**Background**

Screening laboratories keep hundreds of microplates beside a robot that works day and night. Staff fill the store by hand from the front, and the robot collects single plates at the back. We need a floor-standing, automated rotating store (a "plate hotel") for room temperature. We expect to sell 100 a year.

**Goals**

- Hold at least 220 ANSI/SLAS plates up to 16 mm tall with lid and 150 g each. Add at least 80 places for labware up to 40 mm tall and 300 g, 45 of which take 50 mm.
- Deliver any plate on command in 20 s on average.
- Keep plates in removable racks that fit any place in the store. An empty rack comes out without tools at 30 N or less. A full rack weighs at most 6 kg.
- Factory cost of at most €9,000.

**Constraints**

- Housing at most 950 mm wide, 800 mm deep and 1,650 mm high; at most 200 kg without plates.
- Racks are sterilised in dry heat at 180 °C, in an oven chamber 600 mm high.
- Plates are handed over behind the right rear corner, clear of the rear face, 1,100 mm above the floor. The customer's transfer station has a bracket that bolts on through two vertical M6 slots, 110 mm apart.
- Mains 100 to 230 V through an IEC 60320 C14 inlet, at most 200 W. Host commands by RS-232 on a 9-way D-sub.
- Opening a door onto moving parts must stop them. In a power cut, nothing that carries a plate may sink more than 5 mm.
- Room air at 15 to 35 °C; surfaces are wiped with 70% ethanol.

# The design

## What a full store weighs

A fine rack holds 21 plates: 21 × 0.15 = 3.15 kg. With about 1.8 kg of steel that makes 5 kg. Twenty-four such racks, two platters and their columns put about 1,450 N on the floor of the machine.

The worst imbalance is one half with full racks and the other with none. Twelve full racks, 60 kg, then act about 149 mm off the axis: 88 N m.

## Fitting 300 plates into 800 mm of depth

A rack's foot is 102 mm wide at the inner end of its walls, where neighbours come closest. The oven limits its height to 600 mm, which gives at most 24 fine levels.

| Choice | Option | Result |
|---|---|---|
| Tiers | one tier, 12 tall racks | racks about 800 mm; the oven takes 600 |
| | one tier, 18 racks of 600 mm | 51 / tan 10° = 289 mm inner radius, about 780 mm across the corners; only 10 mm left front and rear for walls and clearance |
| | **two tiers of 12** | platters 606 mm across, racks 540 mm high |
| Handler | straight behind the carousel | 303 + 398 + 110 = 811 mm deep before any wall |
| | **in the right rear corner, with a swivel** | pivot only 240 mm behind the axis |
| Carousel drive | gearmotor on the axis | 3.2 N m, where about 8 are needed |
| | **belt round the platter** | 3.2 × 12.4 = 40 N m |
| Lift | toothed belt | a broken belt drops the plate, whatever the motor's brake does |
| | **rack and pinion** | the brake acts on the pinion's own shaft |

The upper tier has twelve racks at 23 mm pitch: 252 plates. The lower has four at 50 mm and eight at 69 mm: 40 + 56 = 96 places. All racks share one foot, so any rack fits any seat.

## Turning 24 racks quickly

The racks' centres run at 0.23 m radius, so the full carousel has about 7.7 kg m². Reaching 40°/s in one second takes 7.7 × 0.70 = 5.4 N m, plus an estimated 3 N m of friction. A half turn then lasts 180 / 40 + 1 = 5.5 s.

The lower platter is its own pulley, with 372 HTD 5M teeth cut in its rim against 30 on the motor. This saves a separate ring 590 mm across, and gearbox backlash reaches the racks divided by 12.4. A flange of four segments under the rim keeps the belt on.

A crossed roller ring on the deck carries the weight. A ball bearing in the head plate, 1,200 mm higher, steadies the top: 88 N m / 1.2 m = 73 N. Twelve marks under the platter prove each seat before the shovel runs out; a thirteenth is home.

## A base that doesn't sag

On its own, the 10 mm base plate would sag about 3 mm under 1,450 N at the middle of the 734 mm between its feet. Two cross bars, 15 × 60 mm on edge, bring the simple-beam figure to 0.3 mm. They meet the side bars only through the plate, so the real value lies higher and has to be measured under a full load.

Aluminium plate keeps the mass down. Base and platters weigh 35 kg; in steel they would add 67 kg and break the 200 kg limit.

## Racks that slide in and stay put

The foot slides in along the radius. Its ears pass under two shoulder screws and its toe under a saddle, where a ball plunger snaps into a hole. The 0.3 mm of headroom lets the foot slide freely. It also lets an empty rack rock by about 1.5 mm at its top, though its weight holds it down.

Everything on the rack is 304 stainless, because of the oven. Plates rest on ledges along both long edges, with upturned ends 1.6 mm high as stops.

## Reaching between two plates

At 23 mm pitch, a 16 mm plate leaves a 7 mm gap. The shovel is a 2 mm stainless blade with four cones 1.5 mm high. It enters with its top 2.2 mm under the wanted plate, so the cones clear that plate by 0.7 mm and the underside clears the lid below by 2.8 mm. The blade is 60 mm wide and the ledges stand 68.3 mm apart. These are drawn sizes: the racks' tolerances and the platters' tilt under a one-sided load must still be set against the 0.7 mm.

The lift then rises 5.2 mm and carries the plate 3 mm over its ledges, 1.4 mm clear of the stops. A 300 g plate bends the tip by about 0.2 mm.

The shovel runs 152 mm on a rack and pinion. The swivel turns 127° to the rear, and the same stroke sets the plate down with its near edge 2.3 mm behind the housing.

## Holding the lift without power

The lift has 1,090 mm of stroke; the outermost levels need about 1,050. I estimate the handler at 5 kg with a plate: 49 N × 12.75 mm = 0.63 N m at the pinion. The motor holds 1.9 N m and its spring-applied brake 2 N m. A sensor in the door's catch closes the brake and cuts the handler's drives. Should it fail in its closed state they would run on, so a second, independent switch must be added. With its own drive cut as well, the full carousel would run on for 0.70 × 7.7 / 3 = 1.8 s, so its motor brakes it first. A stop in 0.5 s takes 0.70 × 7.7 / 0.5 = 10.8 N m; friction gives 3, and the motor 7.8 of its 40. A timer on the board, whose circuit isn't in the model yet, is to cut the carousel's drive after 0.6 s in any case.

A 2 mm sink from rest is 1.4 mm of fall in 0.017 s, before the brake grips, and 0.6 mm of braking at (157 − 49) / 5 = 22 m/s². For a lift going down at 110 mm/s these grow to 3.3 and 1.7 mm, 5 mm in all. The controller therefore lowers plates at no more than 60 mm/s, where they come to 2.4 and 1.2 mm, 3.6 mm in all. The 890 mm from the handover to the lowest level then take 15 s, and the 150 mm down from the top level 2.5 s. The 0.017 s is a guess: at 0.027 s even a resting lift would sink 3.6 + 1.6 = 5.2 mm, and need a quicker brake.

## Making 100 machines and 69,600 ledges

Only the ledge is needed in numbers that pay for a die. Folded singly, its three bends would come to 209,000 a year, or 580 hours at 10 s each. One symmetrical ledge serves both walls and all pitches.

| Pieces | Material | Process | What it asks of the shape |
|---|---|---|---|
| Base, roof, deck, head plate, platters | aluminium 6061 | cut from plate, drilled in jigs; platter rims routed | through holes where possible; seats cut in one set-up |
| Uprights, post, lift column | aluminium 6063 | extruded, sawn, tapped; lift column's rail seat milled | constant section; screw cores or solid corners for end threads |
| Panels, plinth, pod, door | steel DC01, 1.5 and 2 mm | laser, folded where needed, powder coated | one bend radius, relieved corners |
| Rack walls, feet, tops, strips | stainless 304, 1 to 3 mm | laser, folded, TIG welded, electropolished | peg holes set the pitch |
| Ledges | stainless 304, 0.6 mm | stamped, spot welded | symmetrical, pegs half sheared |
| Gear racks and pinions | steel C45 | teeth cut, zinc plated | standard modules 1.5 and 0.8 |
| Carriage, arm, slider | aluminium 6061 | milled | rounded corners |
| Shovel, plate guides | stainless 304 | laser, drilled or reamed; guides folded | flat blade; one flare on each guide |
| Controller board | FR4 | etched and soldered | plugs along the edges |

Motors, bearings, linear guides, belts, sensors, power supply, keypad terminal, hinges and feet are bought.

## Building from the floor up

1. Feet, bars and pillars go on the base, then the plinth's cheeks and the uprights.
2. The plinth top follows, then the deck with post, lift column and main bearing.
3. The lower platter, its drive and its racks go in before the upper platter closes the space above them.
4. The upper racks follow, then carriage, bench-built handler and head plate.
5. Station plate, roof and panels come next, then the electronics tray, front cover, pod and door.

## Check against the brief

| Target | Verdict |
|---|---|
| 220 plates; 80 tall places, 45 for 50 mm | met: 252; 96, of which 56 |
| Plate heights | met: 19.4, 46.4 and 65.4 mm free with the plate lifted, for 16, 40 and 50 mm |
| 20 s mean delivery | to be tested |
| Any rack in any seat | met: one foot |
| Rack release, 30 N | to be tested; estimate 17 N |
| Full rack, 6 kg | to be weighed; estimate 5 kg |
| 600 mm oven, 180 °C | met: 540 mm, all stainless |
| 950 × 800 × 1,650 mm | met as drawn: 819 × 692 × 1,452 mm; the front door and its covers must fit in what is left |
| 200 kg | to be weighed; estimate 174 kg, without the front door and its covers |
| Handover place and height | met at the housing, narrowly: 1.9 mm clear with the plate's play between the cones; the station plate, 60 mm lower, reaches 1.1 mm beyond the plate's near edge, so the stroke must grow if the buyer wants that cleared too; blade travels from 201 to 1,291 mm |
| Station bracket | met: two 6.6 mm slots, 110 mm apart |
| Mains, 200 W, host socket | met: 150 W supply, of which motors and fan take 14 + 21 + 9 + 9 + 3 = 56 W; C14, D-sub 9 |
| Door stops the drives | not yet: the open front has no door, and the lift's door no second switch; the lift's door stops the full carousel in 0.5 s by the sum above, to be tested |
| Sink in a power cut, 5 mm | to be tested; estimate 1 to 2 mm from rest, and 3.6 mm when lowering at the limit of 60 mm/s |
| Room air, ethanol | heat in the plinth to be measured at 35 °C; ethanol to be tested on the coatings and the terminal |
| €9,000 | not costed, which needs quotes before release; served by the single ledge die, the teeth cut in the platter, and laser-cut sheet without panel tooling |

Weak spots that stay open:

- The front is open while the carousel turns, as are the left side ahead of its panel and the top ahead of the roof. The drive can push with 40 / 0.303 = 130 N at the rim. The front needs a door whose switch stops the drives too, and fixed covers must close the side and the top. Still to be worked out are what carries them at the left front corner, where no upright stands, how the door clears the pod and the lift's door, and how they keep within the 26 kg that are left. The robot will wait while staff load.
- The rear bay is open too, so the robot's cell must guard it, which the buyer has yet to confirm. The switch on the cell's door plugs into a stop socket in the plinth's right side. Opening either of its two contacts halts the drives as the lift's door does, and so does pulling the plug.
- Only motor current holds the carousel. In a power cut a full one runs on for 1.8 s, so it needs a spring brake like the lift's, or doors that stay locked that long.
- The lift motor loses torque with speed, so its margin needs a test, as does the door magnet's hold.
- The mains inlet sits in the plinth's vertical side, because facing up it would catch a spill. The host socket does face up, and the rocker sits on the sloping front edge, so both need splash covers. The inlet's plug takes up room beside the machine.
- The rocker switch has a small contact gap, so pulling the plug is what isolates the machine.

The model below doesn't yet have the front door and its covers, the second switch on the lift's door, the timer's circuit, the carousel's brake or door locks, or the splash covers, and they hold up its release. The limit of 60 mm/s is checked during the trials, once the lift's brake has been timed.

design.py (build123d, millimetres) builds the pieces and their assembly, and ends with product, the parts list, where each made piece names the folder of its shop programs. Its other words: bodies: what moves as one, the first standing still; joins: how the copies of a body hold; joints: a tree, each at 0 in the pose drawn; stops: copies that meet at the end of a range; couples: gears, screws, belts and cables; followers: pushed along until they touch; springs: their two ends; cables: drawn only; order: each copy with the way it comes from, and how far; show: about six seconds of the product at work; bends: pressed aside as the other moves; carries: the load of its use; yearly: how many are made in a year; spec: the ratings, loads, sizes and flows of such a product. Part 1 of 4:

FILE: design.py
"""Rotating microplate hotel: two tiers of twelve stackers, served by a lift with a swivelling shovel."""

from math import acos, asin, cos, degrees, pi, radians, sin, sqrt, tan

from build123d import *


UP, DOWN, LEFT, RIGHT, FRONT, BACK = (0, 0, 1), (0, 0, -1), (-1, 0, 0), (1, 0, 0), (0, -1, 0), (0, 1, 0)
STAND, HANG = (Align.CENTER, Align.CENTER, Align.MIN), (Align.CENTER, Align.CENTER, Align.MAX)
PITCH = {3: 0.5, 4: 0.7, 5: 0.8, 6: 1, 8: 1.25, 10: 1.5}  # ISO metric coarse
CLEAR = {3: 3.4, 4: 4.5, 5: 5.5, 6: 6.6, 8: 9, 10: 11}
PRESS = 0.02  # the reamed seat of a dowel pin is so much smaller
CLINCH = {4: (5.4, 7.9), 5: (6.4, 8.7)}  # self-clinching nuts: shank, body
WASHER, LOCK_WASHER = {3: (7, 0.5, 3.2), 4: (9, 0.8, 4.3), 5: (10, 1, 5.3)}, (7.6, 0.9, 4.1)  # ISO 7089; DIN 127 M4: outside, thickness, bore


def polar(radius, angle, about=(0, 0)):
    return about[0] + radius * cos(radians(angle)), about[1] + radius * sin(radians(angle))


def ring(radius, count, start=0, about=(0, 0)):
    return [polar(radius, start + 360 * k / count, about) for k in range(count)]


def grid(dx, dy, about=(0, 0)):
    return [(about[0] + i * dx / 2, about[1] + j * dy / 2) for i in (-1, 1) for j in (-1, 1)]


def facing(way, points):
    """Places whose z axis points out of the work."""
    return [Plane(point, z_dir=way).location for point in points]


def level(z, points, way=UP):
    return facing(way, [(x, y, z) for x, y in points])


def on(seat, places):
    return [seat * place for place in places]


def over(places, z):
    return [place * Pos(0, 0, z) for place in places]


# Housing
HALF_W, HALF_D, HEIGHT = 402, 340, 1452
FLOOR, PLATE, ROOF_T, SHEET, PANEL_T = 28, 10, 8, 1.5, 2
BASE_Z, EAVES = FLOOR + PLATE, HEIGHT - ROOF_T
FEET = grid(734, 610)
FOOT_D, FOOT_NUT = 28, 5
PROFILE, CORE, FIN_L, FIN_T = 30, 6.8, 16, 5  # uprights: 30 x 30, slot 8
T_SLOT = [(15, 4), (12.9, 4), (12.9, 8.25), (10.2, 8.25), (6.2, 4.2)]  # half a slot, from the profile's middle
UPRIGHT_X, UPRIGHT_Y, UPRIGHT_L = HALF_W - PROFILE / 2, HALF_D - PROFILE / 2, EAVES - BASE_Z
LEFT_FRONT, RIGHT_FRONT, MIDDLE_X = 100, -117, 147  # the cabinet is a trapezium in plan
UPRIGHTS = {  # centre, directions of the open slots, (outer face, direction) of each fin
    "Left front upright": ((-UPRIGHT_X, LEFT_FRONT + PROFILE / 2), (0, 270), [(180, 90)]),
    "Left rear upright": ((-UPRIGHT_X, UPRIGHT_Y), (0, 270), [(180, 270), (90, 0)]),
    "Middle upright": ((MIDDLE_X, UPRIGHT_Y), (0, 90, 270), [(90, 180)]),
    "Right rear upright": ((UPRIGHT_X, UPRIGHT_Y), (90, 180), [(0, 270)]),
    "Right front upright": ((UPRIGHT_X, RIGHT_FRONT + PROFILE / 2), (180, 270), [(0, 90)])}
UPRIGHT_XY = [centre for centre, _, _ in UPRIGHTS.values()]
INNER_X, INNER_Y = HALF_W - PROFILE, HALF_D - PROFILE
PANEL_GAP, PANEL_EDGE = 1, 7
PANEL_ROWS = (10, UPRIGHT_L / 2, UPRIGHT_L - 10)
PANELS = {  # clear width between the uprights, middle of the lower edge, outward
    "Left panel": (INNER_Y - LEFT_FRONT - PROFILE, (-HALF_W, (UPRIGHT_Y + LEFT_FRONT + PROFILE / 2) / 2), LEFT),
    "Right panel": (INNER_Y - RIGHT_FRONT - PROFILE, (HALF_W, (UPRIGHT_Y + RIGHT_FRONT + PROFILE / 2) / 2), RIGHT),
    "Rear panel": (MIDDLE_X + UPRIGHT_X - PROFILE, ((MIDDLE_X - UPRIGHT_X) / 2, HALF_D), BACK)}
OPENING, OPENING_X = UPRIGHT_X - MIDDLE_X - PROFILE, (UPRIGHT_X + MIDDLE_X) / 2  # the handler's way out
HEADER_H, CLEAT, CLEAT_ROWS = 82, 15, (10, 60)
DIAGONAL = Vector(2 * INNER_X, RIGHT_FRONT - LEFT_FRONT)
HEADERS = {  # width, middle, outward
    "Front header": (DIAGONAL.length - 2, (0, (LEFT_FRONT + RIGHT_FRONT) / 2 + 2), Vector(DIAGONAL.Y, -DIAGONAL.X).normalized()),
    "Rear header": (OPENING, (OPENING_X, HALF_D), BACK)}
STATION_Z, STATION_H, STATION_T, STATION_SOCKET = 992, 96, 3, (80, -18)
STATION_SCREWS, CABLE_SLOT = grid(OPENING + PROFILE, 76), OPENING_X - STATION_SOCKET[0]
STATION_HOLES = [(-97, -16), (-97, -22), (0, -28), (77, -39), (83, -39)]

# Plinth
PLINTH_Z, BROW_Z, BROW_Y, CHEEK_W, CHEEK_RIM = 136, 106, -318, 53, 22
BROW = Vector(BROW_Y + HALF_D, PLINTH_Z - BROW_Z)  # the sloping front edge
CHEEK_END = {-1: LEFT_FRONT - 0.5, 1: RIGHT_FRONT - 0.5}
CHEEK_SCREWS = {side: [(side * (HALF_W - 13), y) for y in (-290, end - 30)] for side, end in CHEEK_END.items()}
COVER_SCREWS, COVER_BLOCK_H = [(-156, 60), (156, 60)], 32
COVER_BLOCKS = [(x, 2 * SHEET + CLEAT / 2 - HALF_D) for x, _ in COVER_SCREWS]
DECK_Z, DECK_FRONT = PLINTH_Z + PLATE, BROW_Y + SHEET
PILLAR_D, PILLAR_L = 20, PLINTH_Z - SHEET - BASE_Z
DECK_PILLARS = [(-230, -270), (320, -200), (300, -50), (-130, -70), (40, -70), (-45, 85)]
SHEET_PILLARS = [(-342, -300), (-340, 270), (130, 290)]
BEARER, BEARER_X, BEARER_PITCH = (15, 60), 345, 110  # a frame of bars takes the carousel's load to the feet
BEARERS = {"Side bearer": (500, [Pos(x, 0, BASE_Z) * Rot(0, 0, 90) for x in (-BEARER_X, BEARER_X)]),
           "Cross bearer": (2 * BEARER_X - BEARER[0] - 1, [Pos(0, y, BASE_Z) for y in (-90, 105)])}
CABLE_HOLE, GROMMET = (345, -100), (14, 18, 23, 2)  # bore, groove, rim and its thickness
SKIRT_Y, SKIRT_Z, SKIRT_SLOT = HALF_D - PANEL_T - FIN_T - 2, BASE_Z + 4, (76, 22)
MAINS_CLIPS = [(200, -112), (-170, -112), (-280, -305)]  # the mains runs behind the tray and clear of the fan
FAN, FAN_SIDE, FAN_T, FAN_PITCH = (-325, -185), 92, 25, 82.5
FAN_SCREWS = grid(FAN_PITCH, FAN_PITCH, FAN)[:3]  # the fourth corner lies under the platter
AIR_INLET, DRAIN, BASE_SLOT = (170, -30), (-310, FAN[1]), (80, 10)  # what is spilt through the grille runs out below it
TRAY_HALF, TRAY_BACK, TRAY_H, TRAY_FRONT_H = 146, -140, 12, 20  # supply and board stand dry on a drawer behind the front cover
TRAY_Z = BASE_Z + TRAY_H
INLET, STOP_SOCKET, HOST_SOCKET = (-266, 86), (-165, 86), (380, -202)  # the first two are in the plinth's vertical side: y, z
INLET_CUT, INLET_SCREWS, SOCKET_CUT, SOCKET_POSTS = (27.5, 32), (-20, 20), (19.4, 11), (-12.5, 12.5)  # IEC 60320 C14; D-sub 9
ROCKER_X, ROCKER_CUT = -375, (19.2, 13)  # the narrow two-pole size
POLES, ROCKER_THROW, ROCKER_PIVOT, ROCKER_R, ROCKER_SKIRT = (-3.5, 3.5), 20, 1, 8.3, 2
ROCKER_TABS = [(x, y) for x in (-5, 5) for y in POLES]
ROCKER_FLOOR = ROCKER_PIVOT - ROCKER_R * sin(asin(ROCKER_SKIRT / ROCKER_R) + radians(ROCKER_THROW / 2))  # stops the rocker both ways
CONTACT, CONTACT_TILT, FULCRUM_Z = (12, 3.8, 0.5), 8, -9.5  # each pole's blade tips on a knife edge
STEM_D, STEM_L, TOGGLE_D, TOGGLE_L, SPRING_SEAT = 3.8, 8.5, 2.5, 3.5, 1  # a sprung plunger in each stem of the rocker rides on it
SPRING_D, SPRING_WIRE, SPRING_FREE, SPRING_RATE = 2.4, 0.3, 7, 1.5  # six active coils
TOGGLE_REACH = ((ROCKER_PIVOT - FULCRUM_Z) * cos(radians(CONTACT_TILT)) - CONTACT[2] - TOGGLE_D / 2) / cos(radians(ROCKER_THROW / 2 + CONTACT_TILT))
SPRING_FITTED = TOGGLE_REACH - TOGGLE_L - SPRING_SEAT
SUPPLY, SUPPLY_SIZE, SUPPLY_PITCH = (93, -225), (159, 97, 30), (117, 77)
EARTH = {"inlet": (300, -280, 0), "supply": (185, -170, 180), "Left cheek": (-368, -180, -90), "Right cheek": (368, -180, -90),  # on the base: x, y, heading
         "Front cover": (180, -310, 0), "Plinth top": (205, -148, 0)}
EARTH_Y, EARTH_Z, TAG_T, TAG_L = -240, 70, 0.75, 17  # each sheet round the mains has its own stud, on bare metal; beyond them is only 24 V
BOARD, BOARD_SIZE, BOARD_T, STANDOFF_H = (-52, -240), (180, 120), 1.6, 10
BOARD_SCREWS = [*grid(170, 110), (9, -42), (9, 42)]
MOTOR_PLUGS = ["carousel motor", "lift motor", "swivel motor", "shovel motor"]
SENSOR_PLUGS = ["carousel home", "lift home", "swivel home", "shovel home", "door", "shovel plate", "stacker plate"]
PLUGS = {**{name: (30 * k - 66, 50) for k, name in enumerate(MOTOR_PLUGS)}, "brake": (50, 50), "fan": (66, 50), "supply": (76, 22),
         **{name: (14 * k - 72, -52) for k, name in enumerate(SENSOR_PLUGS + ["station", "host", "terminal", "stop"])}}

# Pod and door
POD_LEFT, POD_RIGHT, POD_BACK, POD_Z, POD_CURVE = 20, 360, -140, 247, 310
POD_SCREWS = facing(FRONT, [(x, BROW_Y, PLINTH_Z + PLATE / 2) for x in (68, 276)]) + facing(RIGHT, [(POD_RIGHT, -160, PLINTH_Z + PLATE / 2)])
TERMINAL, DIN_FRONT, DIN_CUT, DIN_T = (298, -248), 96, 92, 8  # IEC 61554 panel size 96 x 96
DISPLAY, DISPLAY_SIZE, KEY_SIZE, KEY_TRAVEL = (0, 24), (72, 22), (11, 9), 0.4
KEYS = [(15 * i - 30, -12 * j - 4) for i in range(5) for j in range(3)]
KEY_Z, KEY_H, KEY_RIM, KEY_PIP = DIN_T - 3, 3.8, (12.4, 10.4, 1), (2.5, 0.5)  # the rim keeps a key in, the pip presses its dome
DOME_D, DOME_T, DOME_RISE, DOME_PRELOAD = 10, 0.05, 0.4, 0.05  # a snap dome of spring strip, drawn free
DOME_Z, DOME_PAD_Z = [KEY_Z - KEY_PIP[1] - DOME_T - drop for drop in (DOME_RISE - DOME_PRELOAD, KEY_TRAVEL)]
DOOR_Y, DOOR_LEFT, DOOR_TOP, DOOR_LIP = -178, 224, 1380, 20
STILE, STILE_WALL, STILE_X, STILE_Z, STILE_L = 25, 3, 385, 150, 1225  # a tube in the hinge corner keeps the door from twisting
STILE_SCREWS = [(STILE_X, z) for z in (185, 235, 810, 1355)]
DOOR_STOP = (250, 280, 0.5)  # a nose of the head plate behind the door's top: from, to, gap
PAD = (314, 1074)
PAD_SCREWS = [(-30, 0), (30, 0)]
HINGE, HINGE_Z, HINGE_T = (HALF_W + 6, RIGHT_FRONT), (273, 800, 1327), 6
HINGE_SCREWS, LEAF_SCREW = [(0, PROFILE / 2, z) for z in (-11, 11)], (0, -21, 0)
CATCH_H = 20
STRIKE, STRIKE_T, STRIKE_SCREWS = (308, POD_Z + CATCH_H), 5, [(-40, 0), (40, 0)]
CATCH_SIZE, CATCH_SCREWS, CATCH_EYES, MAGNET, SENSOR_ROOM = (70, 20, 30), [(-28, 10), (28, 10)], 11, (12, 4), (14, 3)

# Carousel
CENTRE, PARKED, SEATS = (-45, 0), -2.5, 12
PLATTER_R, LOWER_T, UPPER_T, LOWER_Z, UPPER_Z = 303, 15, 12, 176, 760
RIM_TEETH, RIM_H, GROOVE_D, GROOVE_DEEP, TIP_R = 372, 11, 3.2, 2.2, 0.6  # HTD 5M
RIM_R = RIM_TEETH * 5 / (2 * pi) - 0.57
GROOVE_R = RIM_R - GROOVE_DEEP + GROOVE_D / 2
BELT_FLANGE, FLANGE_PARTS, FLANGE_SCREWS = (283, 298.5), 4, ring(289, SEATS)  # under the rim, so that the belt can't run off
RELIEF, INDEX_R, INDEX_D = (39, 63, 1), 200, 12  # under the lower platter
INDEX_ANGLE = 285
COLUMN_D, ROD_D, ROD_L, RODS = 50, 25, UPPER_Z - UPPER_T - LOWER_Z, ring(120, 3, 15)
HEAD_Z, SHAFT_D, STEADY = 1350, 21, (20, 32, 7)  # ball bearing 6804
STEADY_SEATS = STEADY[0] + 0.01, STEADY[1] + 0.02  # k5 and G7: the outer ring slides, and the head plate lifts off it
STEADY_Z = HEAD_Z + (PLATE - STEADY[2]) / 2
POST, POST_D, POST_L = (-275, -275), 70, HEAD_Z - DECK_Z
MAIN_BEARING = dict(bore=55, outside=120, width=15, track=85, holes=8, inner=65, outer=105, screw=5, sink=5.4)
DRIVE_R, DRIVE_ANGLE, DRIVE_WELL = 361.6, -42, (68, 72)  # for a belt of 389 teeth; the motor hangs through the deck
DRIVE = polar(DRIVE_R, DRIVE_ANGLE, CENTRE)
BRACKET, BRACKET_T, BRACKET_SCREWS = (110, 84), 3, grid(90, 50)

# Stackers; a level takes an ANSI/SLAS 1-2004 microplate
MICROPLATE = (127.76, 85.48, 14.35)
STOP_R, STACKER_L, STACKER_H, NEST = 167, 130, 540, (128.6, 86.3)
WALL_T, WALL_START, WALL_FLANGES, FOOT_T, STRIP_W = 1, 32, (7, 9), 3, 34
FIRST_LEDGE, LEDGE_T, LEDGE_W, WEB_L, WEB_H, WEB_CORNER = 30, 0.6, 9.6, 116, 10, 6
LEDGE_STOP, LEDGE_STOP_ANGLE = 2.2, 60  # both ends of a ledge turn up 1.6 and keep the plate in; it is lifted over them
LEDGE_ROOT = NEST[0] / 2 - LEDGE_T * tan(radians(LEDGE_STOP_ANGLE / 2))
PEGS, PEG_Z, PEG_D, PEG_H = (-22, 22), 5, 4, 0.35  # a ledge is set by two pegs and spot welded, not riveted
WALL_Y, RUNG, WINDOW, WINDOW_R = NEST[1] / 2 + LEDGE_T, (-2, 11), (44, 120), 4
LEVELS = {23: 21, 50: 10, 69: 7}  # pitch: levels
PITCHES = [50] * 3 + [69] * 8 + [50] + [23] * SEATS  # seat by seat, the lower tier first
TONGUE, TONGUE_W, SLIT = (28, 93), 10, 2

# A stacker slides into its seat along the radius: the ears of its foot under two keepers, its toe under a saddle with a ball catch
SEAT_PLAY, HEADROOM, HEEL_X, HEEL_HALF, FOOT_HALF, SLIDE_IN = 0.15, 0.3, -4, 24, 51, 20
KEEPER, KEEPER_X, KEEPER_Y = dict(d=7, length=4, head=(11, 2.7), screw=5, thread=7), 108, 57  # DIN 923
KEEPER_SINK, EAR_HALF, EAR_RAMP = KEEPER["length"] - FOOT_T - HEADROOM, KEEPER_Y - KEEPER["d"] / 2 - SEAT_PLAY, (96, 102)
TOE_X, TOE_HALF, TOE_TAPER, TOE_BEVEL = -22, 7, (6, 3), (1, 20)  # the bevel's drop and angle lead it under the ball
SADDLE, SADDLE_SCREWS = (20, 36, 10), [(0, -12.5), (0, 12.5)]
SADDLE_X, PLUNGER, BALL_D, BALL_STROKE = HEEL_X - SADDLE[0] / 2, (6, 14), 3.5, 1
DETENT_D, DETENT_BITE = 3, 1.25  # the ball bears on the hole's inner edge, so far off its middle, and draws the heel against the saddle
BALL_Z = FOOT_T + sqrt(BALL_D ** 2 / 4 - DETENT_BITE ** 2)
BALL_IN = BALL_Z - BALL_D / 2 - (FOOT_T + HEADROOM - BALL_STROKE)

# Lift, behind the door
LIFT, LIFT_SIDE, LIFT_PORTS, LIFT_STROKE = (345, -55), 50, 36, 1090
LIFT_FACE = LIFT[1] + LIFT_SIDE / 2
LIFT_RAIL = dict(length=1170, w=15, h=10, pitch=40, sink=4.5, top=16, block=(58.8, 32), holes=(25, 25), deep=4)
RAIL_X, RAIL_Z, PITCH_LINE_X = 354, 166, 320.5
LIFT_GEAR = dict(module=1.5, teeth=17, face=10, hub=(18, 10), bore=8, screw=4)
LIFT_RACK = dict(module=1.5, length=1130, w=18, t=12, screw=4, screws=8)
BLADE_Z, LIFT_MOTOR_H = LOWER_Z + FIRST_LEDGE - 5, 10  # heights on the handler count from the shovel's top
LIFT_PINION_R = LIFT_GEAR["module"] * LIFT_GEAR["teeth"] / 2
LIFT_MOTOR = (PITCH_LINE_X - LIFT_PINION_R, LIFT_MOTOR_H)
CARRIAGE_Y, CARRIAGE_X, BUFFER = LIFT_FACE + LIFT_RAIL["top"], (276, 372), 15
CARRIAGE_LOW, CARRIAGE_SHOULDER = DECK_Z + BUFFER - BLADE_Z, HEAD_Z - BUFFER - LIFT_STROKE - BLADE_Z
BUFFER_XY, LIFT_HOME = (292, CARRIAGE_Y + PLATE / 2), (332, 174)  # the sensor looks sideways, so the carriage runs past it
ARM_H, ARM_ROOT, ARM_SIDE, ARM_HEAD = 93, 312, 380, 54
ARM_SCREWS, ARM_PINS, ARM_PIN = [(x, CARRIAGE_Y + PLATE / 2) for x in (329, 341, 353)], [(x, CARRIAGE_Y + PLATE / 2) for x in (318, 364)], (4, 16)
LIFT_RIGHT, LOOM_Z, LOOM_D = LIFT[0] + LIFT_SIDE / 2, 840, 22  # the handler's leads rise inside the column, and leave at its side
CHAIN_Y, CHAIN_Z, CHAIN_R, CHAIN_OUT, CHAIN_LOW = -53, 800, 38, 15, 230  # an energy chain of 740 hangs from there to the arm
CHAIN_END, CHAIN_WINDOW, CHAIN_SCREWS, CHAIN_SEAT = (32, 20, 28), (13, 16), [(-11, 0), (11, 0)], 18
CLIP_W, CLIP_T, CLIP_H, ARCH_CLIP, POST_CLIP_H = 10, 1.2, 2.6, (270, 160), 55

# Swivel and shovel, in the rear corner
REACH, BEARING = 398, 37  # the pivot, from the carousel's axis
SWING = 90 + BEARING  # from the carousel to the rear opening
OVERSWING, OVERRUN = 2, 3  # the stops lie so far beyond the positions that are taught
PIVOT, PRESENTED = polar(REACH, BEARING, CENTRE), (BEARING - PARKED) % (360 / SEATS)  # the turn that brings a seat before the shovel
INDEX_MARKS = [*ring(INDEX_R, SEATS, INDEX_ANGLE - PRESENTED), polar(INDEX_R, INDEX_ANGLE)]  # one proves each seat before the shovel runs out; the odd one is home
SWIVEL_BEARING = dict(bore=20, outside=70, width=12, track=41.5, holes=6, inner=28, outer=57, screw=3, sink=3.3)
SWIVEL_SPAN, SWIVEL_ANGLE, SWIVEL_PULLEY_H = 159.5, 300, 102  # for a belt of 200 teeth
SWIVEL_MOTOR = polar(SWIVEL_SPAN, SWIVEL_ANGLE, PIVOT)
CAGE_T, CAGE_POST, BRIDGE_H, SLIDE_H = 6, 16, 72, -12
GUIDE_GAP, GUIDE_T, GUIDE_ENDS, GUIDE_H, GUIDE_Z, GUIDE_FLARE = 86.4, 3, (-45, 55), 28, 11, (20, 15)  # hold the plate sideways; the flare's length and angle
GUIDE_SCREWS, CAGE_V = [(0, -5), (0, 5)], GUIDE_GAP / 2 + GUIDE_T + CAGE_POST / 2
SPINDLE_FLANGE, SPINDLE_PLAY, SWIVEL_STOP, SWIVEL_PIN = (36, 3), 0.02, 44, 6
SWIVEL_HOME = polar(CAGE_V, BEARING - 90, PIVOT)
STROKE, BLOCK_U, RAIL_V, SHOVEL_W, SHOVEL_T, SHOVEL_ENDS = 155, -88, 7, 60, 2, (-103, 85)
SLIDE_RAIL = dict(length=190, w=9, h=6.5, pitch=20, sink=3.5, top=10, block=(29, 20), holes=(10, 15), deep=3)
SHOVEL_GEAR = dict(module=0.8, teeth=18, face=6, hub=(12, 9), bore=5, screw=3)
SHOVEL_RACK = dict(module=0.8, length=175, w=12, t=6, screw=3, screws=3)
SHOVEL_PINION_R = SHOVEL_GEAR["module"] * SHOVEL_GEAR["teeth"] / 2
SHOVEL_MOTOR, SLIDER_T, SLIDER_FLOOR, SLIDER_RECESS = (0, -31), 12.5, 3.5, 6.5
LIP_D, LIP_TIP, LIP_H, LIP_SHANK, LIP_PRESS = 4, 1.9, 1.5, (3, 1.9), 0.03  # cones that centre the plate; with the blade they pass a gap of 5
PLATE_U = REACH - STOP_R - STROKE + OVERRUN - NEST[0] / 2
LIPS = grid(NEST[0] + LIP_D, 50, (PLATE_U, 0))
END_D = 4
END_PINS = [(BLOCK_U + STROKE / 2 + side * (STROKE + SLIDE_RAIL["block"][0] + END_D) / 2, RAIL_V + 7.5) for side in (-1, 1)]
SLIDE_SENSORS = [(SHOVEL_ENDS[0] + 2, 24), (0, 37)]
SCAN_BLOCK, SCAN_U, SCAN_SCREWS = (12, 36, 16), 70, [(0, -13), (0, 13)]  # the stacker's sensor looks out under the carried plate

# Bought units
SENSOR_L, SENSOR_GAP = 30, 1  # barrels M8 x 1; the gap is set by the thread
NEMA23 = dict(side=56.4, length=56, pitch=47.14, screw=5, hole=5.1, deep=5, pilot=38.1, boss=1.6, shaft=8, out=21)
NEMA23_LONG = {**NEMA23, "length": 76, "brake": (56, 40)}
NEMA23_GEARED = dict(side=56.4, length=102, pitch=36.8, screw=5, deep=10, pilot=40, boss=2, shaft=12, out=27, flat=22)
NEMA14 = dict(side=35, length=34, pitch=26, screw=3, deep=4, pilot=22, boss=2, shaft=5, out=22)
HTD5, GT2 = dict(pitch=5, under=0.57, thick=1.74, width=9, flange=1.5), dict(pitch=2, under=0.25, thick=0.63, width=6, flange=1)
PULLEYS = {"Carousel pulley": dict(belt=HTD5, teeth=30, hub=(26, 8), bore=12, screw=4),
           "Motor pulley": dict(belt=GT2, teeth=20, hub=(16, 7), bore=5, screw=3),
           "Swivel pulley": dict(belt=GT2, teeth=60, hub=(20, 7), bore=8, screw=4)}
FLAT, FLAT_L = 0.5, 15  # the flat on every driving shaft


# Features

HOLE_TABLE = []  # each hole feature enters itself, for the drilling jigs


def clearance(places, m, depth, sunk=False):
    HOLE_TABLE.extend(dict(at=at, d=CLEAR[m], depth=depth, countersink=sunk * 2.24 * m) for at in places)
    with Locations(*places):
        if sunk:  # for ISO 10642 heads
            CounterSinkHole(CLEAR[m] / 2, 1.12 * m, depth, counter_sink_angle=90)
        else:
            Hole(CLEAR[m] / 2, depth)


def tapped(places, m, depth, blind=False, pitch=None):
    HOLE_TABLE.extend(dict(at=at, tap=m, pitch=pitch or PITCH[m], depth=depth, blind=blind) for at in places)
    with Locations(*places):
        Cylinder(m / 2, depth, align=HANG, mode=Mode.SUBTRACT)
        if blind:
            Cylinder((m - PITCH[m]) / 2, depth + 3 * PITCH[m], align=HANG, mode=Mode.SUBTRACT)


def bored(places, d, depth, blind=False, point=False):
    HOLE_TABLE.extend(dict(at=at, d=d, depth=depth, blind=blind) for at in places)
    with Locations(*places):
        Cylinder(d / 2, depth, align=HANG, mode=Mode.SUBTRACT)
        if point:  # the cone that the drill leaves
            with Locations((0, 0, -depth)):
                Cone(0, d / 2, 0.3 * d, align=HANG, mode=Mode.SUBTRACT)


def span(x0, x1, y0, y1, mode=Mode.ADD):
    Polygon((x0, y0), (x1, y0), (x1, y1), (x0, y1), align=None, mode=mode)


def flange(a, b, height, t, angle=90, ears=(0, 0)):
    """The bend (inner radius t) and leg on the edge a-b of a sheet that lies left of it on z = 0; a negative height folds down."""
    edge, up = Vector(b) - Vector(a), 1 if height > 0 else -1
    root = Plane(Vector(a) + (0, 0, t / 2), x_dir=edge, z_dir=(edge.Y, -edge.X, 0))
    axis = Axis(root.origin + (0, 0, 1.5 * t * up), edge * -up)
    tip = Plane(axis.position + (root.origin - axis.position).rotate(axis, angle), x_dir=edge, z_dir=root.z_dir.rotate(axis, angle))
    with BuildPart() as leg:
        with BuildSketch(root):
            span(0, edge.length, -t / 2, t / 2)
        revolve(axis=axis, revolution_arc=angle)
        with BuildSketch(tip):
            span(-ears[0], edge.length + ears[1], -t / 2, t / 2)
        extrude(amount=abs(height) - 2 * t * tan(radians(angle / 2)))
    return leg.part


def tray(outline, heights, t=SHEET):
    """A sheet with these outside sizes (anticlockwise), each edge folded square to its height, with relieved corners."""
    points, n = [Vector(p) for p in outline], len(outline)
    way = [(points[(i + 1) % n] - points[i]).normalized() for i in range(n)]
    inset = [(way[i] * bool(heights[i - 1]) - way[i - 1] * bool(heights[i])) / way[i - 1].cross(way[i]).Z for i in range(n)]
    corners = [p + step * 2 * t for p, step in zip(points, inset)]
    with BuildPart() as sheet:
        with BuildSketch():
            Polygon(*corners, align=None)
        extrude(amount=t)
        for i, j in [(i, (i + 1) % n) for i in range(n) if heights[i]]:
            first, last = bool(heights[i - 1]), bool(heights[j])
            ears = [met * (t / 2 + t * abs(inset[k].dot(way[i])) - 0.2) for met, k in ((first, i), (last, j))]
            add(flange(corners[i] + way[i] * first * t / 2, corners[j] - way[i] * last * t / 2, heights[i], t, ears=ears))
    return sheet.part


def socket_cutout(place, depth):
    with Locations(place):
        Box(*SOCKET_CUT, depth, align=HANG, mode=Mode.SUBTRACT)
    bored(on(place, level(0, [(x, 0) for x in SOCKET_POSTS])), CLEAR[3], depth)


def upright_plane(middle, z, outward, t):
    """Where a sheet stands that faces outward: local y is up, and its outer face is local z = t."""
    return Plane(Vector(*middle, z) - Vector(outward) * t, x_dir=Vector(UP).cross(Vector(outward)), z_dir=outward).location


def panel_screws(width, rows):
    return [(side * (width / 2 - PANEL_GAP - PANEL_EDGE), y) for side in (-1, 1) for y in rows]


def header_screws(width):
    return panel_screws(width - 10, CLEAT_ROWS)


def rail_screws(rail):
    count = int((rail["length"] - 10) // rail["pitch"]) + 1
    return level(rail["h"] - rail["sink"], [(rail["length"] / 2 + rail["pitch"] * (k - (count - 1) / 2), 0) for k in range(count)])


def rack_screws(rack):
    step = (rack["length"] - 30) / (rack["screws"] - 1)
    return level(0, [(15 + round(step) * k, -rack["w"] / 2 - 0.4) for k in range(rack["screws"])], DOWN)


def motor_screws(motor, z, way=UP):
    return level(z, grid(motor["pitch"], motor["pitch"]), way)


def bearing_screws(bearing, which, z, way=UP, about=(0, 0)):
    return level(z, ring(bearing[which] / 2, bearing["holes"], about=about), way)


def pulley_radius(pulley):
    return pulley["teeth"] * pulley["belt"]["pitch"] / (2 * pi) - pulley["belt"]["under"]


def set_screw(wheel, second=False):
    """The first bears on the shaft's flat, a pulley's second on its round."""
    return Rot(0, 0, 90 * second) * Plane((wheel["bore"] / 2 - FLAT * (not second) + wheel["screw"] + 1, 0, wheel["hub"][1] / 2), z_dir=RIGHT).location


def hub_holes(wheel):
    return [Plane((*polar(wheel["hub"][0] / 2, angle), wheel["hub"][1] / 2), z_dir=polar(1, angle)).location for angle in (0, 90)]


def bearer_screws(length):
    count = round((length - 30) / BEARER_PITCH) + 1
    return level(0, [(BEARER_PITCH * (k - (count - 1) / 2), 0) for k in range(count)], DOWN)


def clip_eye(d):
    return d / 2 + 8, 0, d / 2 + CLIP_T


# Where things stand

AT_PANEL = {name: upright_plane(middle, BASE_Z, way, PANEL_T) for name, (_, middle, way) in PANELS.items()}
AT_HEADER = {name: upright_plane(middle, EAVES - HEADER_H, way, PANEL_T) for name, (_, middle, way) in HEADERS.items()}
CLEATS = [AT_HEADER[name] * Pos(x, 0, -CLEAT / 2) * Rot(-90, 0, 0) for name, (w, _, _) in HEADERS.items() for x, _ in header_screws(w)[::2]]
CLEAT_XY = [(at.position.X, at.position.Y) for at in CLEATS]
AT_STATION = upright_plane((OPENING_X, HALF_D + STATION_T), STATION_Z, BACK, STATION_T)
AT_CHEEK = {side: Plane.YZ.offset(HALF_W - SHEET if side > 0 else -HALF_W).location for side in (-1, 1)}
AT_COVER, AT_DOOR = upright_plane((0, -HALF_D), 0, FRONT, SHEET), upright_plane((0, DOOR_Y), 0, FRONT, SHEET)
EARTH_STUDS = {"Left cheek": Plane((-HALF_W, EARTH_Y, EARTH_Z), x_dir=BACK, z_dir=RIGHT).location, "Right cheek": Plane((HALF_W, EARTH_Y, EARTH_Z), x_dir=BACK, z_dir=LEFT).location,
               "Front cover": Plane((260, -HALF_D, EARTH_Z), x_dir=LEFT, z_dir=BACK).location, "Plinth top": Plane((270, -148, PLINTH_Z), x_dir=LEFT, z_dir=DOWN).location}
EARTH_SCREWS = [Pos(x, y, BASE_Z) * Rot(0, 0, heading) for x, y, heading in EARTH.values()]
EARTH_TAGS = EARTH_SCREWS + over(EARTH_STUDS.values(), SHEET)
GROMMETS = [CABLE_HOLE, LIFT]
AT_EDGE_STRIP = upright_plane((CABLE_SLOT, SKIRT_Y + 2 * SHEET), SKIRT_Z, BACK, SHEET)
AT_INLET, AT_STOP = [Plane((HALF_W, *at), x_dir=BACK, z_dir=RIGHT).location for at in (INLET, STOP_SOCKET)]
AT_HOST = Pos(*HOST_SOCKET, PLINTH_Z)
AT_STATION_SOCKET = AT_STATION * Pos(*STATION_SOCKET, STATION_T)
AT_ROCKER = Plane((ROCKER_X, BROW_Y - BROW.X / 2, PLINTH_Z - BROW.Y / 2), x_dir=RIGHT, z_dir=(0, -BROW.Y, BROW.X)).location
ROCKER_OFF = AT_ROCKER * Pos(0, 0, ROCKER_PIVOT) * Rot(0, -ROCKER_THROW / 2, 0)
TOGGLES = [ROCKER_OFF * Pos(0, y, -TOGGLE_REACH) for y in POLES]
CONTACTS = [AT_ROCKER * Pos(0, y, FULCRUM_Z) * Rot(0, CONTACT_TILT, 0) for y in POLES]
AT_TRAY, AT_SUPPLY, AT_BOARD = Pos(0, 0, TRAY_Z - SHEET), Pos(*SUPPLY, TRAY_Z) * Rot(0, 0, 90), Pos(*BOARD, TRAY_Z + STANDOFF_H)
STANDOFFS, AT_FAN = on(Pos(*BOARD), level(TRAY_Z, BOARD_SCREWS)), Pos(*FAN, PLINTH_Z - SHEET)
AT_POD, AT_TERMINAL, AT_CATCH = Pos(0, 0, POD_Z - SHEET), Pos(*TERMINAL, POD_Z), Pos(STRIKE[0], DOOR_Y + SHEET + STRIKE_T, POD_Z)
HINGES, AT_STILE = [Pos(*HINGE, z) for z in HINGE_Z], Pos(STILE_X, DOOR_Y + SHEET + STILE / 2, STILE_Z)
AT_CAROUSEL = Pos(*CENTRE) * Rot(0, 0, PARKED)
SEATS_ON_PLATTER = [Rot(0, 0, 360 * k / SEATS) * Pos(STOP_R, 0, 0) for k in range(SEATS)]
STACKERS = [AT_CAROUSEL * Pos(0, 0, z) * seat for z in (LOWER_Z, UPPER_Z) for seat in SEATS_ON_PLATTER]
SADDLES, KEEPER_SEATS = [at * Pos(SADDLE_X, 0, 0) for at in STACKERS], level(-KEEPER_SINK, [(KEEPER_X, -KEEPER_Y), (KEEPER_X, KEEPER_Y)])
PLUNGERS = [at * Pos(0, 0, FOOT_T + HEADROOM) * Rot(180, 0, 0) for at in SADDLES]
LEDGES = [at * Pos(NEST[0] / 2, hand * WALL_Y, FIRST_LEDGE - LEDGE_T + pitch * k) * Rot(0, 0, 90 + 90 * hand)
          for at, pitch in zip(STACKERS, PITCHES) for hand in (-1, 1) for k in range(LEVELS[pitch])]
AT_WALL = {hand: Plane((0, hand * (WALL_Y + WALL_T), 0), x_dir=(hand, 0, 0), z_dir=(0, -hand, 0)).location for hand in (-1, 1)}
WALLS = {f"{side} wall {pitch}": [at * AT_WALL[hand] for at, p in zip(STACKERS, PITCHES) if p == pitch] for pitch in LEVELS for side, hand in (("Left", -1), ("Right", 1))}
AT_DRIVE = Pos(*DRIVE, DECK_Z) * Rot(0, 0, DRIVE_ANGLE - 90)  # y: away from the carousel
AT_DRIVE_PULLEY = AT_DRIVE * Pos(0, 0, 5.5)
AT_RAIL = Plane((RAIL_X, LIFT_FACE, RAIL_Z), x_dir=UP, z_dir=BACK).location
AT_BLOCK = AT_RAIL * Pos(BLADE_Z + LIFT_MOTOR_H - RAIL_Z, 0, 0)
AT_RACK = Plane((PITCH_LINE_X, LIFT_FACE + LIFT_RACK["t"], BLADE_Z + LIFT_MOTOR_H - 5 * pi * LIFT_RACK["module"]), x_dir=UP, z_dir=FRONT).location
AT_CARRIAGE = upright_plane((0, CARRIAGE_Y), BLADE_Z, FRONT, PLATE)
AT_LIFT_MOTOR = AT_CARRIAGE * Pos(*LIFT_MOTOR)
AT_LIFT_PINION = AT_LIFT_MOTOR * Pos(0, 0, 4)
AT_ARM = Pos(0, 0, BLADE_Z + ARM_H)
AT_SWIVEL_BEARING = AT_ARM * Pos(*PIVOT) * Rot(0, 0, BEARING) * Rot(180, 0, 0)
AT_SWIVEL_MOTOR = AT_ARM * Pos(*SWIVEL_MOTOR) * Rot(0, 0, SWIVEL_ANGLE + 90)
AT_MOTOR_PULLEY = AT_SWIVEL_MOTOR * Pos(0, 0, SWIVEL_PULLEY_H - ARM_H)
AT_SWIVEL = Pos(*PIVOT, BLADE_Z) * Rot(0, 0, BEARING + 180)  # x: the way the shovel runs out
AT_SWIVEL_PULLEY = AT_SWIVEL * Pos(0, 0, SWIVEL_PULLEY_H)
CAGE_POSTS = [AT_SWIVEL * Rot(0, 0, turn) * Pos(0, CAGE_V, SLIDE_H) for turn in (0, 180)]
GUIDES = [AT_SWIVEL * Plane((0, side * GUIDE_GAP / 2, GUIDE_Z), x_dir=RIGHT, z_dir=(0, side, 0)).location for side in (1, -1)]
CAGE_SCREWS = [(0, -CAGE_V), (0, CAGE_V)]
SLIDE_RAIL_U = Pos(BLOCK_U + (STROKE - SLIDE_RAIL["length"]) / 2, RAIL_V, 0)
SHOVEL_RACK_U = Plane((BLOCK_U - 4 * pi * SHOVEL_RACK["module"], RAIL_V + SHOVEL_MOTOR[1] + SHOVEL_PINION_R, SHOVEL_RACK["t"]), x_dir=RIGHT, z_dir=DOWN).location
AT_SLIDE, AT_SLIDER = AT_SWIVEL * Pos(0, 0, SLIDE_H), AT_SWIVEL * Pos(BLOCK_U, RAIL_V, 0)
AT_SCAN_BLOCK = AT_SLIDE * Pos(SCAN_U, 0, -CAGE_T - SCAN_BLOCK[2] / 2)
AT_SHOVEL_MOTOR = AT_SLIDER * Plane((*SHOVEL_MOTOR, SLIDER_T), x_dir=BACK, z_dir=DOWN).location
AT_SHOVEL_PINION, AT_SHOVEL_CASE = AT_SHOVEL_MOTOR * Pos(0, 0, SLIDER_T - 4), AT_SHOVEL_MOTOR * Rot(0, 0, 90)
CHAIN_ENDS = [Plane((LIFT_RIGHT, y, z), x_dir=BACK, z_dir=RIGHT).location for y, z in ((CHAIN_Y, CHAIN_Z), (CHAIN_Y + 2 * CHAIN_R, BLADE_Z + ARM_H + PLATE / 2))]
POST_CLIP, BRIDGE_CLIP = Plane((0, CAGE_POST / 2, POST_CLIP_H), x_dir=LEFT, z_dir=BACK).location, Pos(-14, -42, CAGE_T) * Rot(0, 0, -90)
CLIPS = {"Handler clip": (8, [AT_ARM * Pos(*ARCH_CLIP, PLATE), CAGE_POSTS[1] * POST_CLIP]), "Lead clip": (3.5, [AT_SWIVEL * Pos(0, 0, BRIDGE_H) * BRIDGE_CLIP]),  # bundle, places
         "Mains clip": (6, [Pos(x, y, BASE_Z) * Rot(0, 0, -90) for x, y in MAINS_CLIPS])}
CLIP_SEATS = over([at for _, places in CLIPS.values() for at in places], CLIP_H)
CARRIAGE_SEATS = on(AT_CARRIAGE, level(0, grid(*LIFT_RAIL["holes"], (RAIL_X, LIFT_MOTOR_H)), DOWN))
SWIVEL_MOTOR_SEATS, BRACKET_SEATS = on(AT_SWIVEL_MOTOR, motor_screws(NEMA14, PLATE)), on(AT_DRIVE, level(BRACKET_T, BRACKET_SCREWS))
INDEX_SENSOR = polar(INDEX_R, INDEX_ANGLE + PARKED, CENTRE)
HOME_SENSORS = [*level(LOWER_Z - LOWER_T - SENSOR_GAP, [INDEX_SENSOR]),  # each at its sensing face, in the order of the plugs
                *facing(BACK, [(LIFT_HOME[0], CARRIAGE_Y - SENSOR_GAP, LIFT_HOME[1])]),
                *level(BLADE_Z + BRIDGE_H + CAGE_T + SENSOR_GAP, [SWIVEL_HOME], DOWN),
                AT_SWIVEL * Pos(*SLIDE_SENSORS[0], -SHOVEL_T - SENSOR_GAP),
                *on(AT_CATCH, facing(FRONT, [(CATCH_EYES, SENSOR_GAP, CATCH_H)]))]
PLATE_SENSORS = [AT_SWIVEL * Pos(*SLIDE_SENSORS[1], -SHOVEL_T - SENSOR_GAP), *on(AT_SCAN_BLOCK, facing(RIGHT, [(SENSOR_L / 2, 0, 0)]))]
SENSOR_NUTS = [*level(DECK_Z, [INDEX_SENSOR]), Plane((LIFT_HOME[0], LIFT_FACE, LIFT_HOME[1]), x_dir=RIGHT, z_dir=BACK).location,
               *on(AT_ARM, level(PLATE, [SWIVEL_HOME])), *on(AT_SLIDE, level(-CAGE_T, SLIDE_SENSORS[:1], DOWN)),
               *on(AT_CATCH, facing(BACK, [(CATCH_EYES, CATCH_SIZE[1], CATCH_H)])), *on(AT_SLIDE, level(-CAGE_T, SLIDE_SENSORS[1:], DOWN)),
               *on(AT_SCAN_BLOCK, facing(LEFT, [(-SCAN_BLOCK[0] / 2, 0, 0)]))]
STORED_SEAT, STORED_LEVEL, FRONT_SEAT = 6, 3, 9
MICROPLATES = [STACKERS[STORED_SEAT] * Pos(NEST[0] / 2, 0, FIRST_LEDGE + STORED_LEVEL * PITCHES[STORED_SEAT]), AT_SWIVEL * Pos(PLATE_U, 0, 0)]
LIFT_SCREWS = grid(LIFT_PORTS, LIFT_PORTS, LIFT)
HEAD_TOP = HEAD_Z + PLATE
CAP, SUNK, PAN, BUTTON, GRUB, TAPPING = "ISO4762", "ISO10642", "ISO7045", "ISO7380", "ISO4026", "TAPPING"
SCREWS = {  # standard, thread, length, places; set screws, keepers, plungers and all screws that ride on the carousel or the lift go in with threadlocker
    "Bearer screw": (SUNK, 6, 25, [p for length, places in BEARERS.values() for at in places for p in on(at, over(bearer_screws(length), PLATE))]),
    "Pillar screw": (SUNK, 6, 25, level(FLOOR, DECK_PILLARS + SHEET_PILLARS, DOWN)),
    "Deck screw": (SUNK, 6, 25, level(DECK_Z, DECK_PILLARS)),
    "Plinth screw": (BUTTON, 6, 12, level(PLINTH_Z, SHEET_PILLARS)),
    "Cheek screw": (SUNK, 4, 16, level(FLOOR, CHEEK_SCREWS[-1] + CHEEK_SCREWS[1], DOWN)),
    "Cover block screw": (SUNK, 5, 20, level(FLOOR, COVER_BLOCKS, DOWN)),
    "Cover screw": (PAN, 4, 12, on(AT_COVER, level(SHEET, COVER_SCREWS))),
    "Supply screw": (PAN, 3, 4, on(AT_SUPPLY, level(-SHEET, grid(*SUPPLY_PITCH), DOWN))),
    "Board screw": (PAN, 3, 6, on(AT_BOARD, level(BOARD_T, BOARD_SCREWS))),
    "Earth screw": (PAN, 4, 10, over(EARTH_SCREWS, TAG_T + LOCK_WASHER[1])),
    "Fan screw": (TAPPING, 5.5, 13, level(PLINTH_Z, FAN_SCREWS)),
    "Inlet screw": (SUNK, 3, 10, on(AT_INLET, level(3, [(x, 0) for x in INLET_SCREWS]))),
    "Upright screw": (SUNK, 8, 25, level(FLOOR, UPRIGHT_XY, DOWN)),
    "Roof screw": (SUNK, 8, 25, level(HEIGHT, UPRIGHT_XY)),
    "Cleat screw": (SUNK, 5, 20, level(HEIGHT, CLEAT_XY)),
    "Header screw": (PAN, 4, 10, [p for name, (w, _, _) in HEADERS.items() for p in on(AT_HEADER[name], level(PANEL_T, header_screws(w)))]),
    "Panel screw": (PAN, 4, 8, [p for name, (w, _, _) in PANELS.items() for p in on(AT_PANEL[name], level(PANEL_T, panel_screws(w, PANEL_ROWS)))]),
    "Station screw": (PAN, 5, 10, on(AT_STATION, level(STATION_T, STATION_SCREWS))),
    "Pod screw": (PAN, 3, 10, POD_SCREWS),
    "Catch screw": (PAN, 4, 10, on(AT_CATCH, level(-SHEET, CATCH_SCREWS, DOWN))),
    "Strike screw": (PAN, 4, 6, on(AT_DOOR * Pos(*STRIKE), level(SHEET, STRIKE_SCREWS))),
    "Stile screw": (BUTTON, 4, 8, on(AT_DOOR, level(SHEET, STILE_SCREWS))),
    "Pad screw": (TAPPING, 2.2, 6.5, on(AT_DOOR * Pos(*PAD), level(0, PAD_SCREWS, DOWN))),
    "Hinge screw": (SUNK, 5, 16, [p for at in HINGES for p in on(at, facing(RIGHT, HINGE_SCREWS))]),
    "Leaf screw": (SUNK, 5, 10, [p for at in HINGES for p in on(at, facing(RIGHT, [LEAF_SCREW]))]),
    "Post screw": (SUNK, 8, 25, level(PLINTH_Z, [POST], DOWN) + level(HEAD_TOP, [POST])),
    "Column foot screw": (SUNK, 6, 25, level(PLINTH_Z, LIFT_SCREWS, DOWN)),
    "Column head screw": (SUNK, 6, 25, level(HEAD_TOP, LIFT_SCREWS)),
    "Main bearing screw": (CAP, 5, 18, bearing_screws(MAIN_BEARING, "outer", DECK_Z + MAIN_BEARING["width"] - MAIN_BEARING["sink"], about=CENTRE)),
    "Platter screw": (SUNK, 5, 25, on(AT_CAROUSEL, bearing_screws(MAIN_BEARING, "inner", LOWER_Z))),
    "Centre screw": (SUNK, 10, 35, on(AT_CAROUSEL, level(LOWER_Z - LOWER_T, [(0, 0)], DOWN))),
    "Lower rod screw": (SUNK, 8, 30, on(AT_CAROUSEL, level(LOWER_Z - LOWER_T, RODS, DOWN))),
    "Upper rod screw": (SUNK, 8, 30, on(AT_CAROUSEL, level(UPPER_Z, RODS))),
    "Saddle screw": (SUNK, 4, 16, [p for at in SADDLES for p in on(at, level(SADDLE[2], SADDLE_SCREWS))]),
    "Flange screw": (PAN, 3, 6, on(AT_CAROUSEL, level(LOWER_Z - LOWER_T - SHEET, FLANGE_SCREWS, DOWN))),
    "Bracket screw": (CAP, 5, 12, over(BRACKET_SEATS, WASHER[5][1])),
    "Carousel motor screw": (CAP, 5, 10, on(AT_DRIVE, motor_screws(NEMA23_GEARED, BRACKET_T))),
    "Lift rail screw": (CAP, 3, 12, on(AT_RAIL, rail_screws(LIFT_RAIL))),
    "Lift rack screw": (SUNK, 4, 20, on(AT_RACK, rack_screws(LIFT_RACK))),
    "Chain screw": (CAP, 4, 25, [p for at in CHAIN_ENDS for p in on(at, level(CHAIN_SEAT, CHAIN_SCREWS))]),
    "Clip screw": (PAN, 4, 10, over(CLIP_SEATS, WASHER[4][1])),
    "Carriage screw": (CAP, 3, 14, over(CARRIAGE_SEATS, WASHER[3][1])),
    "Lift motor screw": (CAP, 5, 14, on(AT_LIFT_MOTOR, motor_screws(NEMA23, -NEMA23["deep"], DOWN))),
    "Arm screw": (CAP, 5, 20, on(AT_ARM, level(PLATE, ARM_SCREWS))),
    "Swivel motor screw": (CAP, 3, 14, over(SWIVEL_MOTOR_SEATS, WASHER[3][1])),
    "Swivel bearing screw": (CAP, 3, 16, on(AT_SWIVEL_BEARING, bearing_screws(SWIVEL_BEARING, "outer", SWIVEL_BEARING["width"] - SWIVEL_BEARING["sink"]))),
    "Spindle screw": (SUNK, 3, 16, on(AT_SWIVEL, bearing_screws(SWIVEL_BEARING, "inner", BRIDGE_H, DOWN))),
    "Bridge screw": (SUNK, 5, 16, on(AT_SWIVEL, level(BRIDGE_H + CAGE_T, CAGE_SCREWS))),
    "Guide screw": (SUNK, 3, 10, [p for at in GUIDES for p in on(at, level(0, GUIDE_SCREWS, DOWN))]),
    "Sensor block screw": (CAP, 3, 20, on(AT_SCAN_BLOCK, level(-SCAN_BLOCK[2] / 2, SCAN_SCREWS, DOWN))),
    "Slide plate screw": (SUNK, 5, 16, on(AT_SLIDE, level(-CAGE_T, CAGE_SCREWS, DOWN))),
    "Slide rail screw": (CAP, 3, 8, on(AT_SLIDE * SLIDE_RAIL_U, rail_screws(SLIDE_RAIL))),
    "Shovel rack screw": (SUNK, 3, 12, on(AT_SLIDE * SHOVEL_RACK_U, rack_screws(SHOVEL_RACK))),
    "Slider screw": (CAP, 3, 8, on(AT_SLIDER, level(SLIDER_FLOOR, grid(*SLIDE_RAIL["holes"])))),
    "Shovel motor screw": (SUNK, 3, 16, on(AT_SHOVEL_MOTOR, motor_screws(NEMA14, SLIDER_T))),

    "Set screw M4": (GRUB, 4, 5, [AT_DRIVE_PULLEY * set_screw(PULLEYS["Carousel pulley"]), AT_LIFT_PINION * set_screw(LIFT_GEAR), AT_SWIVEL_PULLEY * set_screw(PULLEYS["Swivel pulley"]),
                                  AT_DRIVE_PULLEY * set_screw(PULLEYS["Carousel pulley"], True), AT_SWIVEL_PULLEY * set_screw(PULLEYS["Swivel pulley"], True)]),
    "Set screw M3": (GRUB, 3, 4, [AT_MOTOR_PULLEY * set_screw(PULLEYS["Motor pulley"]), AT_SHOVEL_PINION * set_screw(SHOVEL_GEAR), AT_MOTOR_PULLEY * set_screw(PULLEYS["Motor pulley"], True)])}


# Frame and panels

def make_base_plate():
    with BuildPart() as plate:
        with BuildSketch():
            RectangleRounded(2 * HALF_W, 2 * HALF_D, 3)
            with Locations(AIR_INLET), GridLocations(22, 1, 8, 1):
                SlotOverall(*BASE_SLOT, rotation=90, mode=Mode.SUBTRACT)
            with Locations(DRAIN), GridLocations(22, 1, 2, 1):
                SlotOverall(*BASE_SLOT, rotation=90, mode=Mode.SUBTRACT)
        extrude(amount=PLATE)
        for name in ("Bearer screw", "Pillar screw", "Cheek screw", "Cover block screw", "Upright screw"):
            clearance(on(Pos(0, 0, -FLOOR), SCREWS[name][3]), SCREWS[name][1], PLATE, sunk=True)
        tapped(level(PLATE, FEET), 10, PLATE)
        tapped(on(Pos(0, 0, -FLOOR), EARTH_SCREWS + CLIPS["Mains clip"][1]), 4, PLATE)
    return plate.part


def make_roof():
    with BuildPart() as roof:
        with BuildSketch() as plan:
            Polygon((-HALF_W, LEFT_FRONT), (-INNER_X, LEFT_FRONT), (INNER_X, RIGHT_FRONT), (HALF_W, RIGHT_FRONT), (HALF_W, HALF_D), (-HALF_W, HALF_D), align=None)
            fillet(plan.vertices(), 3)
        extrude(amount=ROOF_T)
        clearance(level(ROOF_T, UPRIGHT_XY), 8, ROOF_T, sunk=True)
        clearance(level(ROOF_T, CLEAT_XY), 5, ROOF_T, sunk=True)
    return roof.part


def upright_section(name):
    _, slots, fins = UPRIGHTS[name]
    half = PROFILE / 2
    with BuildSketch() as section:
        Rectangle(PROFILE, PROFILE)
        if len(fins) == 2:  # the cabinet's rounded corner
            fillet(section.vertices().sort_by(Axis((0, 0, 0), (-1, 1, 0)))[-1], half - 1)
            with Locations(polar(9, 135)):
                Circle(3.5, mode=Mode.SUBTRACT)
        for outer, way in fins:
            with Locations(polar(half + FIN_L / 2, way, polar(half - PANEL_T - FIN_T / 2, outer))):
                Rectangle(FIN_L, FIN_T, rotation=way)
        for way in slots:
            Polygon(*T_SLOT, *[(x, -y) for x, y in reversed(T_SLOT)], rotation=way, align=None, mode=Mode.SUBTRACT)
        if len(fins) == 1:  # a closed chamber behind the fin
            Polygon(*T_SLOT[2:], *[(x, -y) for x, y in reversed(T_SLOT[2:])], rotation=fins[0][1], align=None, mode=Mode.SUBTRACT)
        Circle(CORE / 2, mode=Mode.SUBTRACT)
    return section.sketch


def make_upright(name):
    centre, _, fins = UPRIGHTS[name]
    with BuildPart() as upright:
        extrude(upright_section(name), UPRIGHT_L)
        tapped(level(0, [(0, 0)], DOWN) + level(UPRIGHT_L, [(0, 0)]), 8, 20)
        for outer, way in fins:
            spot = polar(PROFILE / 2 + PANEL_GAP + PANEL_EDGE, way, polar(PROFILE / 2 - PANEL_T, outer))
            tapped(facing(polar(1, outer), [(*spot, z) for z in PANEL_ROWS]), 4, FIN_T)
        if name == "Right front upright":
            tapped(on(Pos(-centre[0] - HINGE_T, -centre[1], -BASE_Z), SCREWS["Hinge screw"][3]), 5, PROFILE / 2)
    return upright.part


def make_panel(name):
    width = PANELS[name][0]
    with BuildPart() as panel:
        with BuildSketch(), Locations((0, UPRIGHT_L / 2)):
            RectangleRounded(width - 2 * PANEL_GAP, UPRIGHT_L - 2 * PANEL_GAP, 2)
        extrude(amount=PANEL_T)
        clearance(level(PANEL_T, panel_screws(width, PANEL_ROWS)), 4, PANEL_T)
    return panel.part


def make_header(name):
    width = HEADERS[name][0]
    with BuildPart() as header:
        with BuildSketch(), Locations((0, (HEADER_H - PANEL_GAP) / 2)):
            RectangleRounded(width - 2 * PANEL_GAP, HEADER_H - PANEL_GAP, 2)
        extrude(amount=PANEL_T)
        clearance(level(PANEL_T, header_screws(width)), 4, PANEL_T)
    return header.part


def make_cleat():  # hangs a header from the roof
    with BuildPart() as cleat:
        Box(CLEAT, CLEAT, HEADER_H, align=STAND)
        tapped(level(HEADER_H, [(0, 0)]), 5, 16, blind=True)
        tapped(facing(FRONT, [(0, -CLEAT / 2, z) for z in CLEAT_ROWS]), 4, CLEAT)
    return cleat.part


def make_station_plate():
    with BuildPart() as plate:
        with BuildSketch():
            RectangleRounded(OPENING + PROFILE + 22, STATION_H, 5)
            with GridLocations(110, 1, 2, 1):  # for the bracket of a transfer station
                SlotOverall(20, 6.6, rotation=90, mode=Mode.SUBTRACT)
        extrude(amount=STATION_T)
        clearance(level(STATION_T, STATION_SCREWS + grid(110, 56)), 5, STATION_T)
        bored(level(STATION_T, STATION_HOLES), 2.5, STATION_T)
        socket_cutout(Pos(*STATION_SOCKET, STATION_T), STATION_T)
    return plate.part
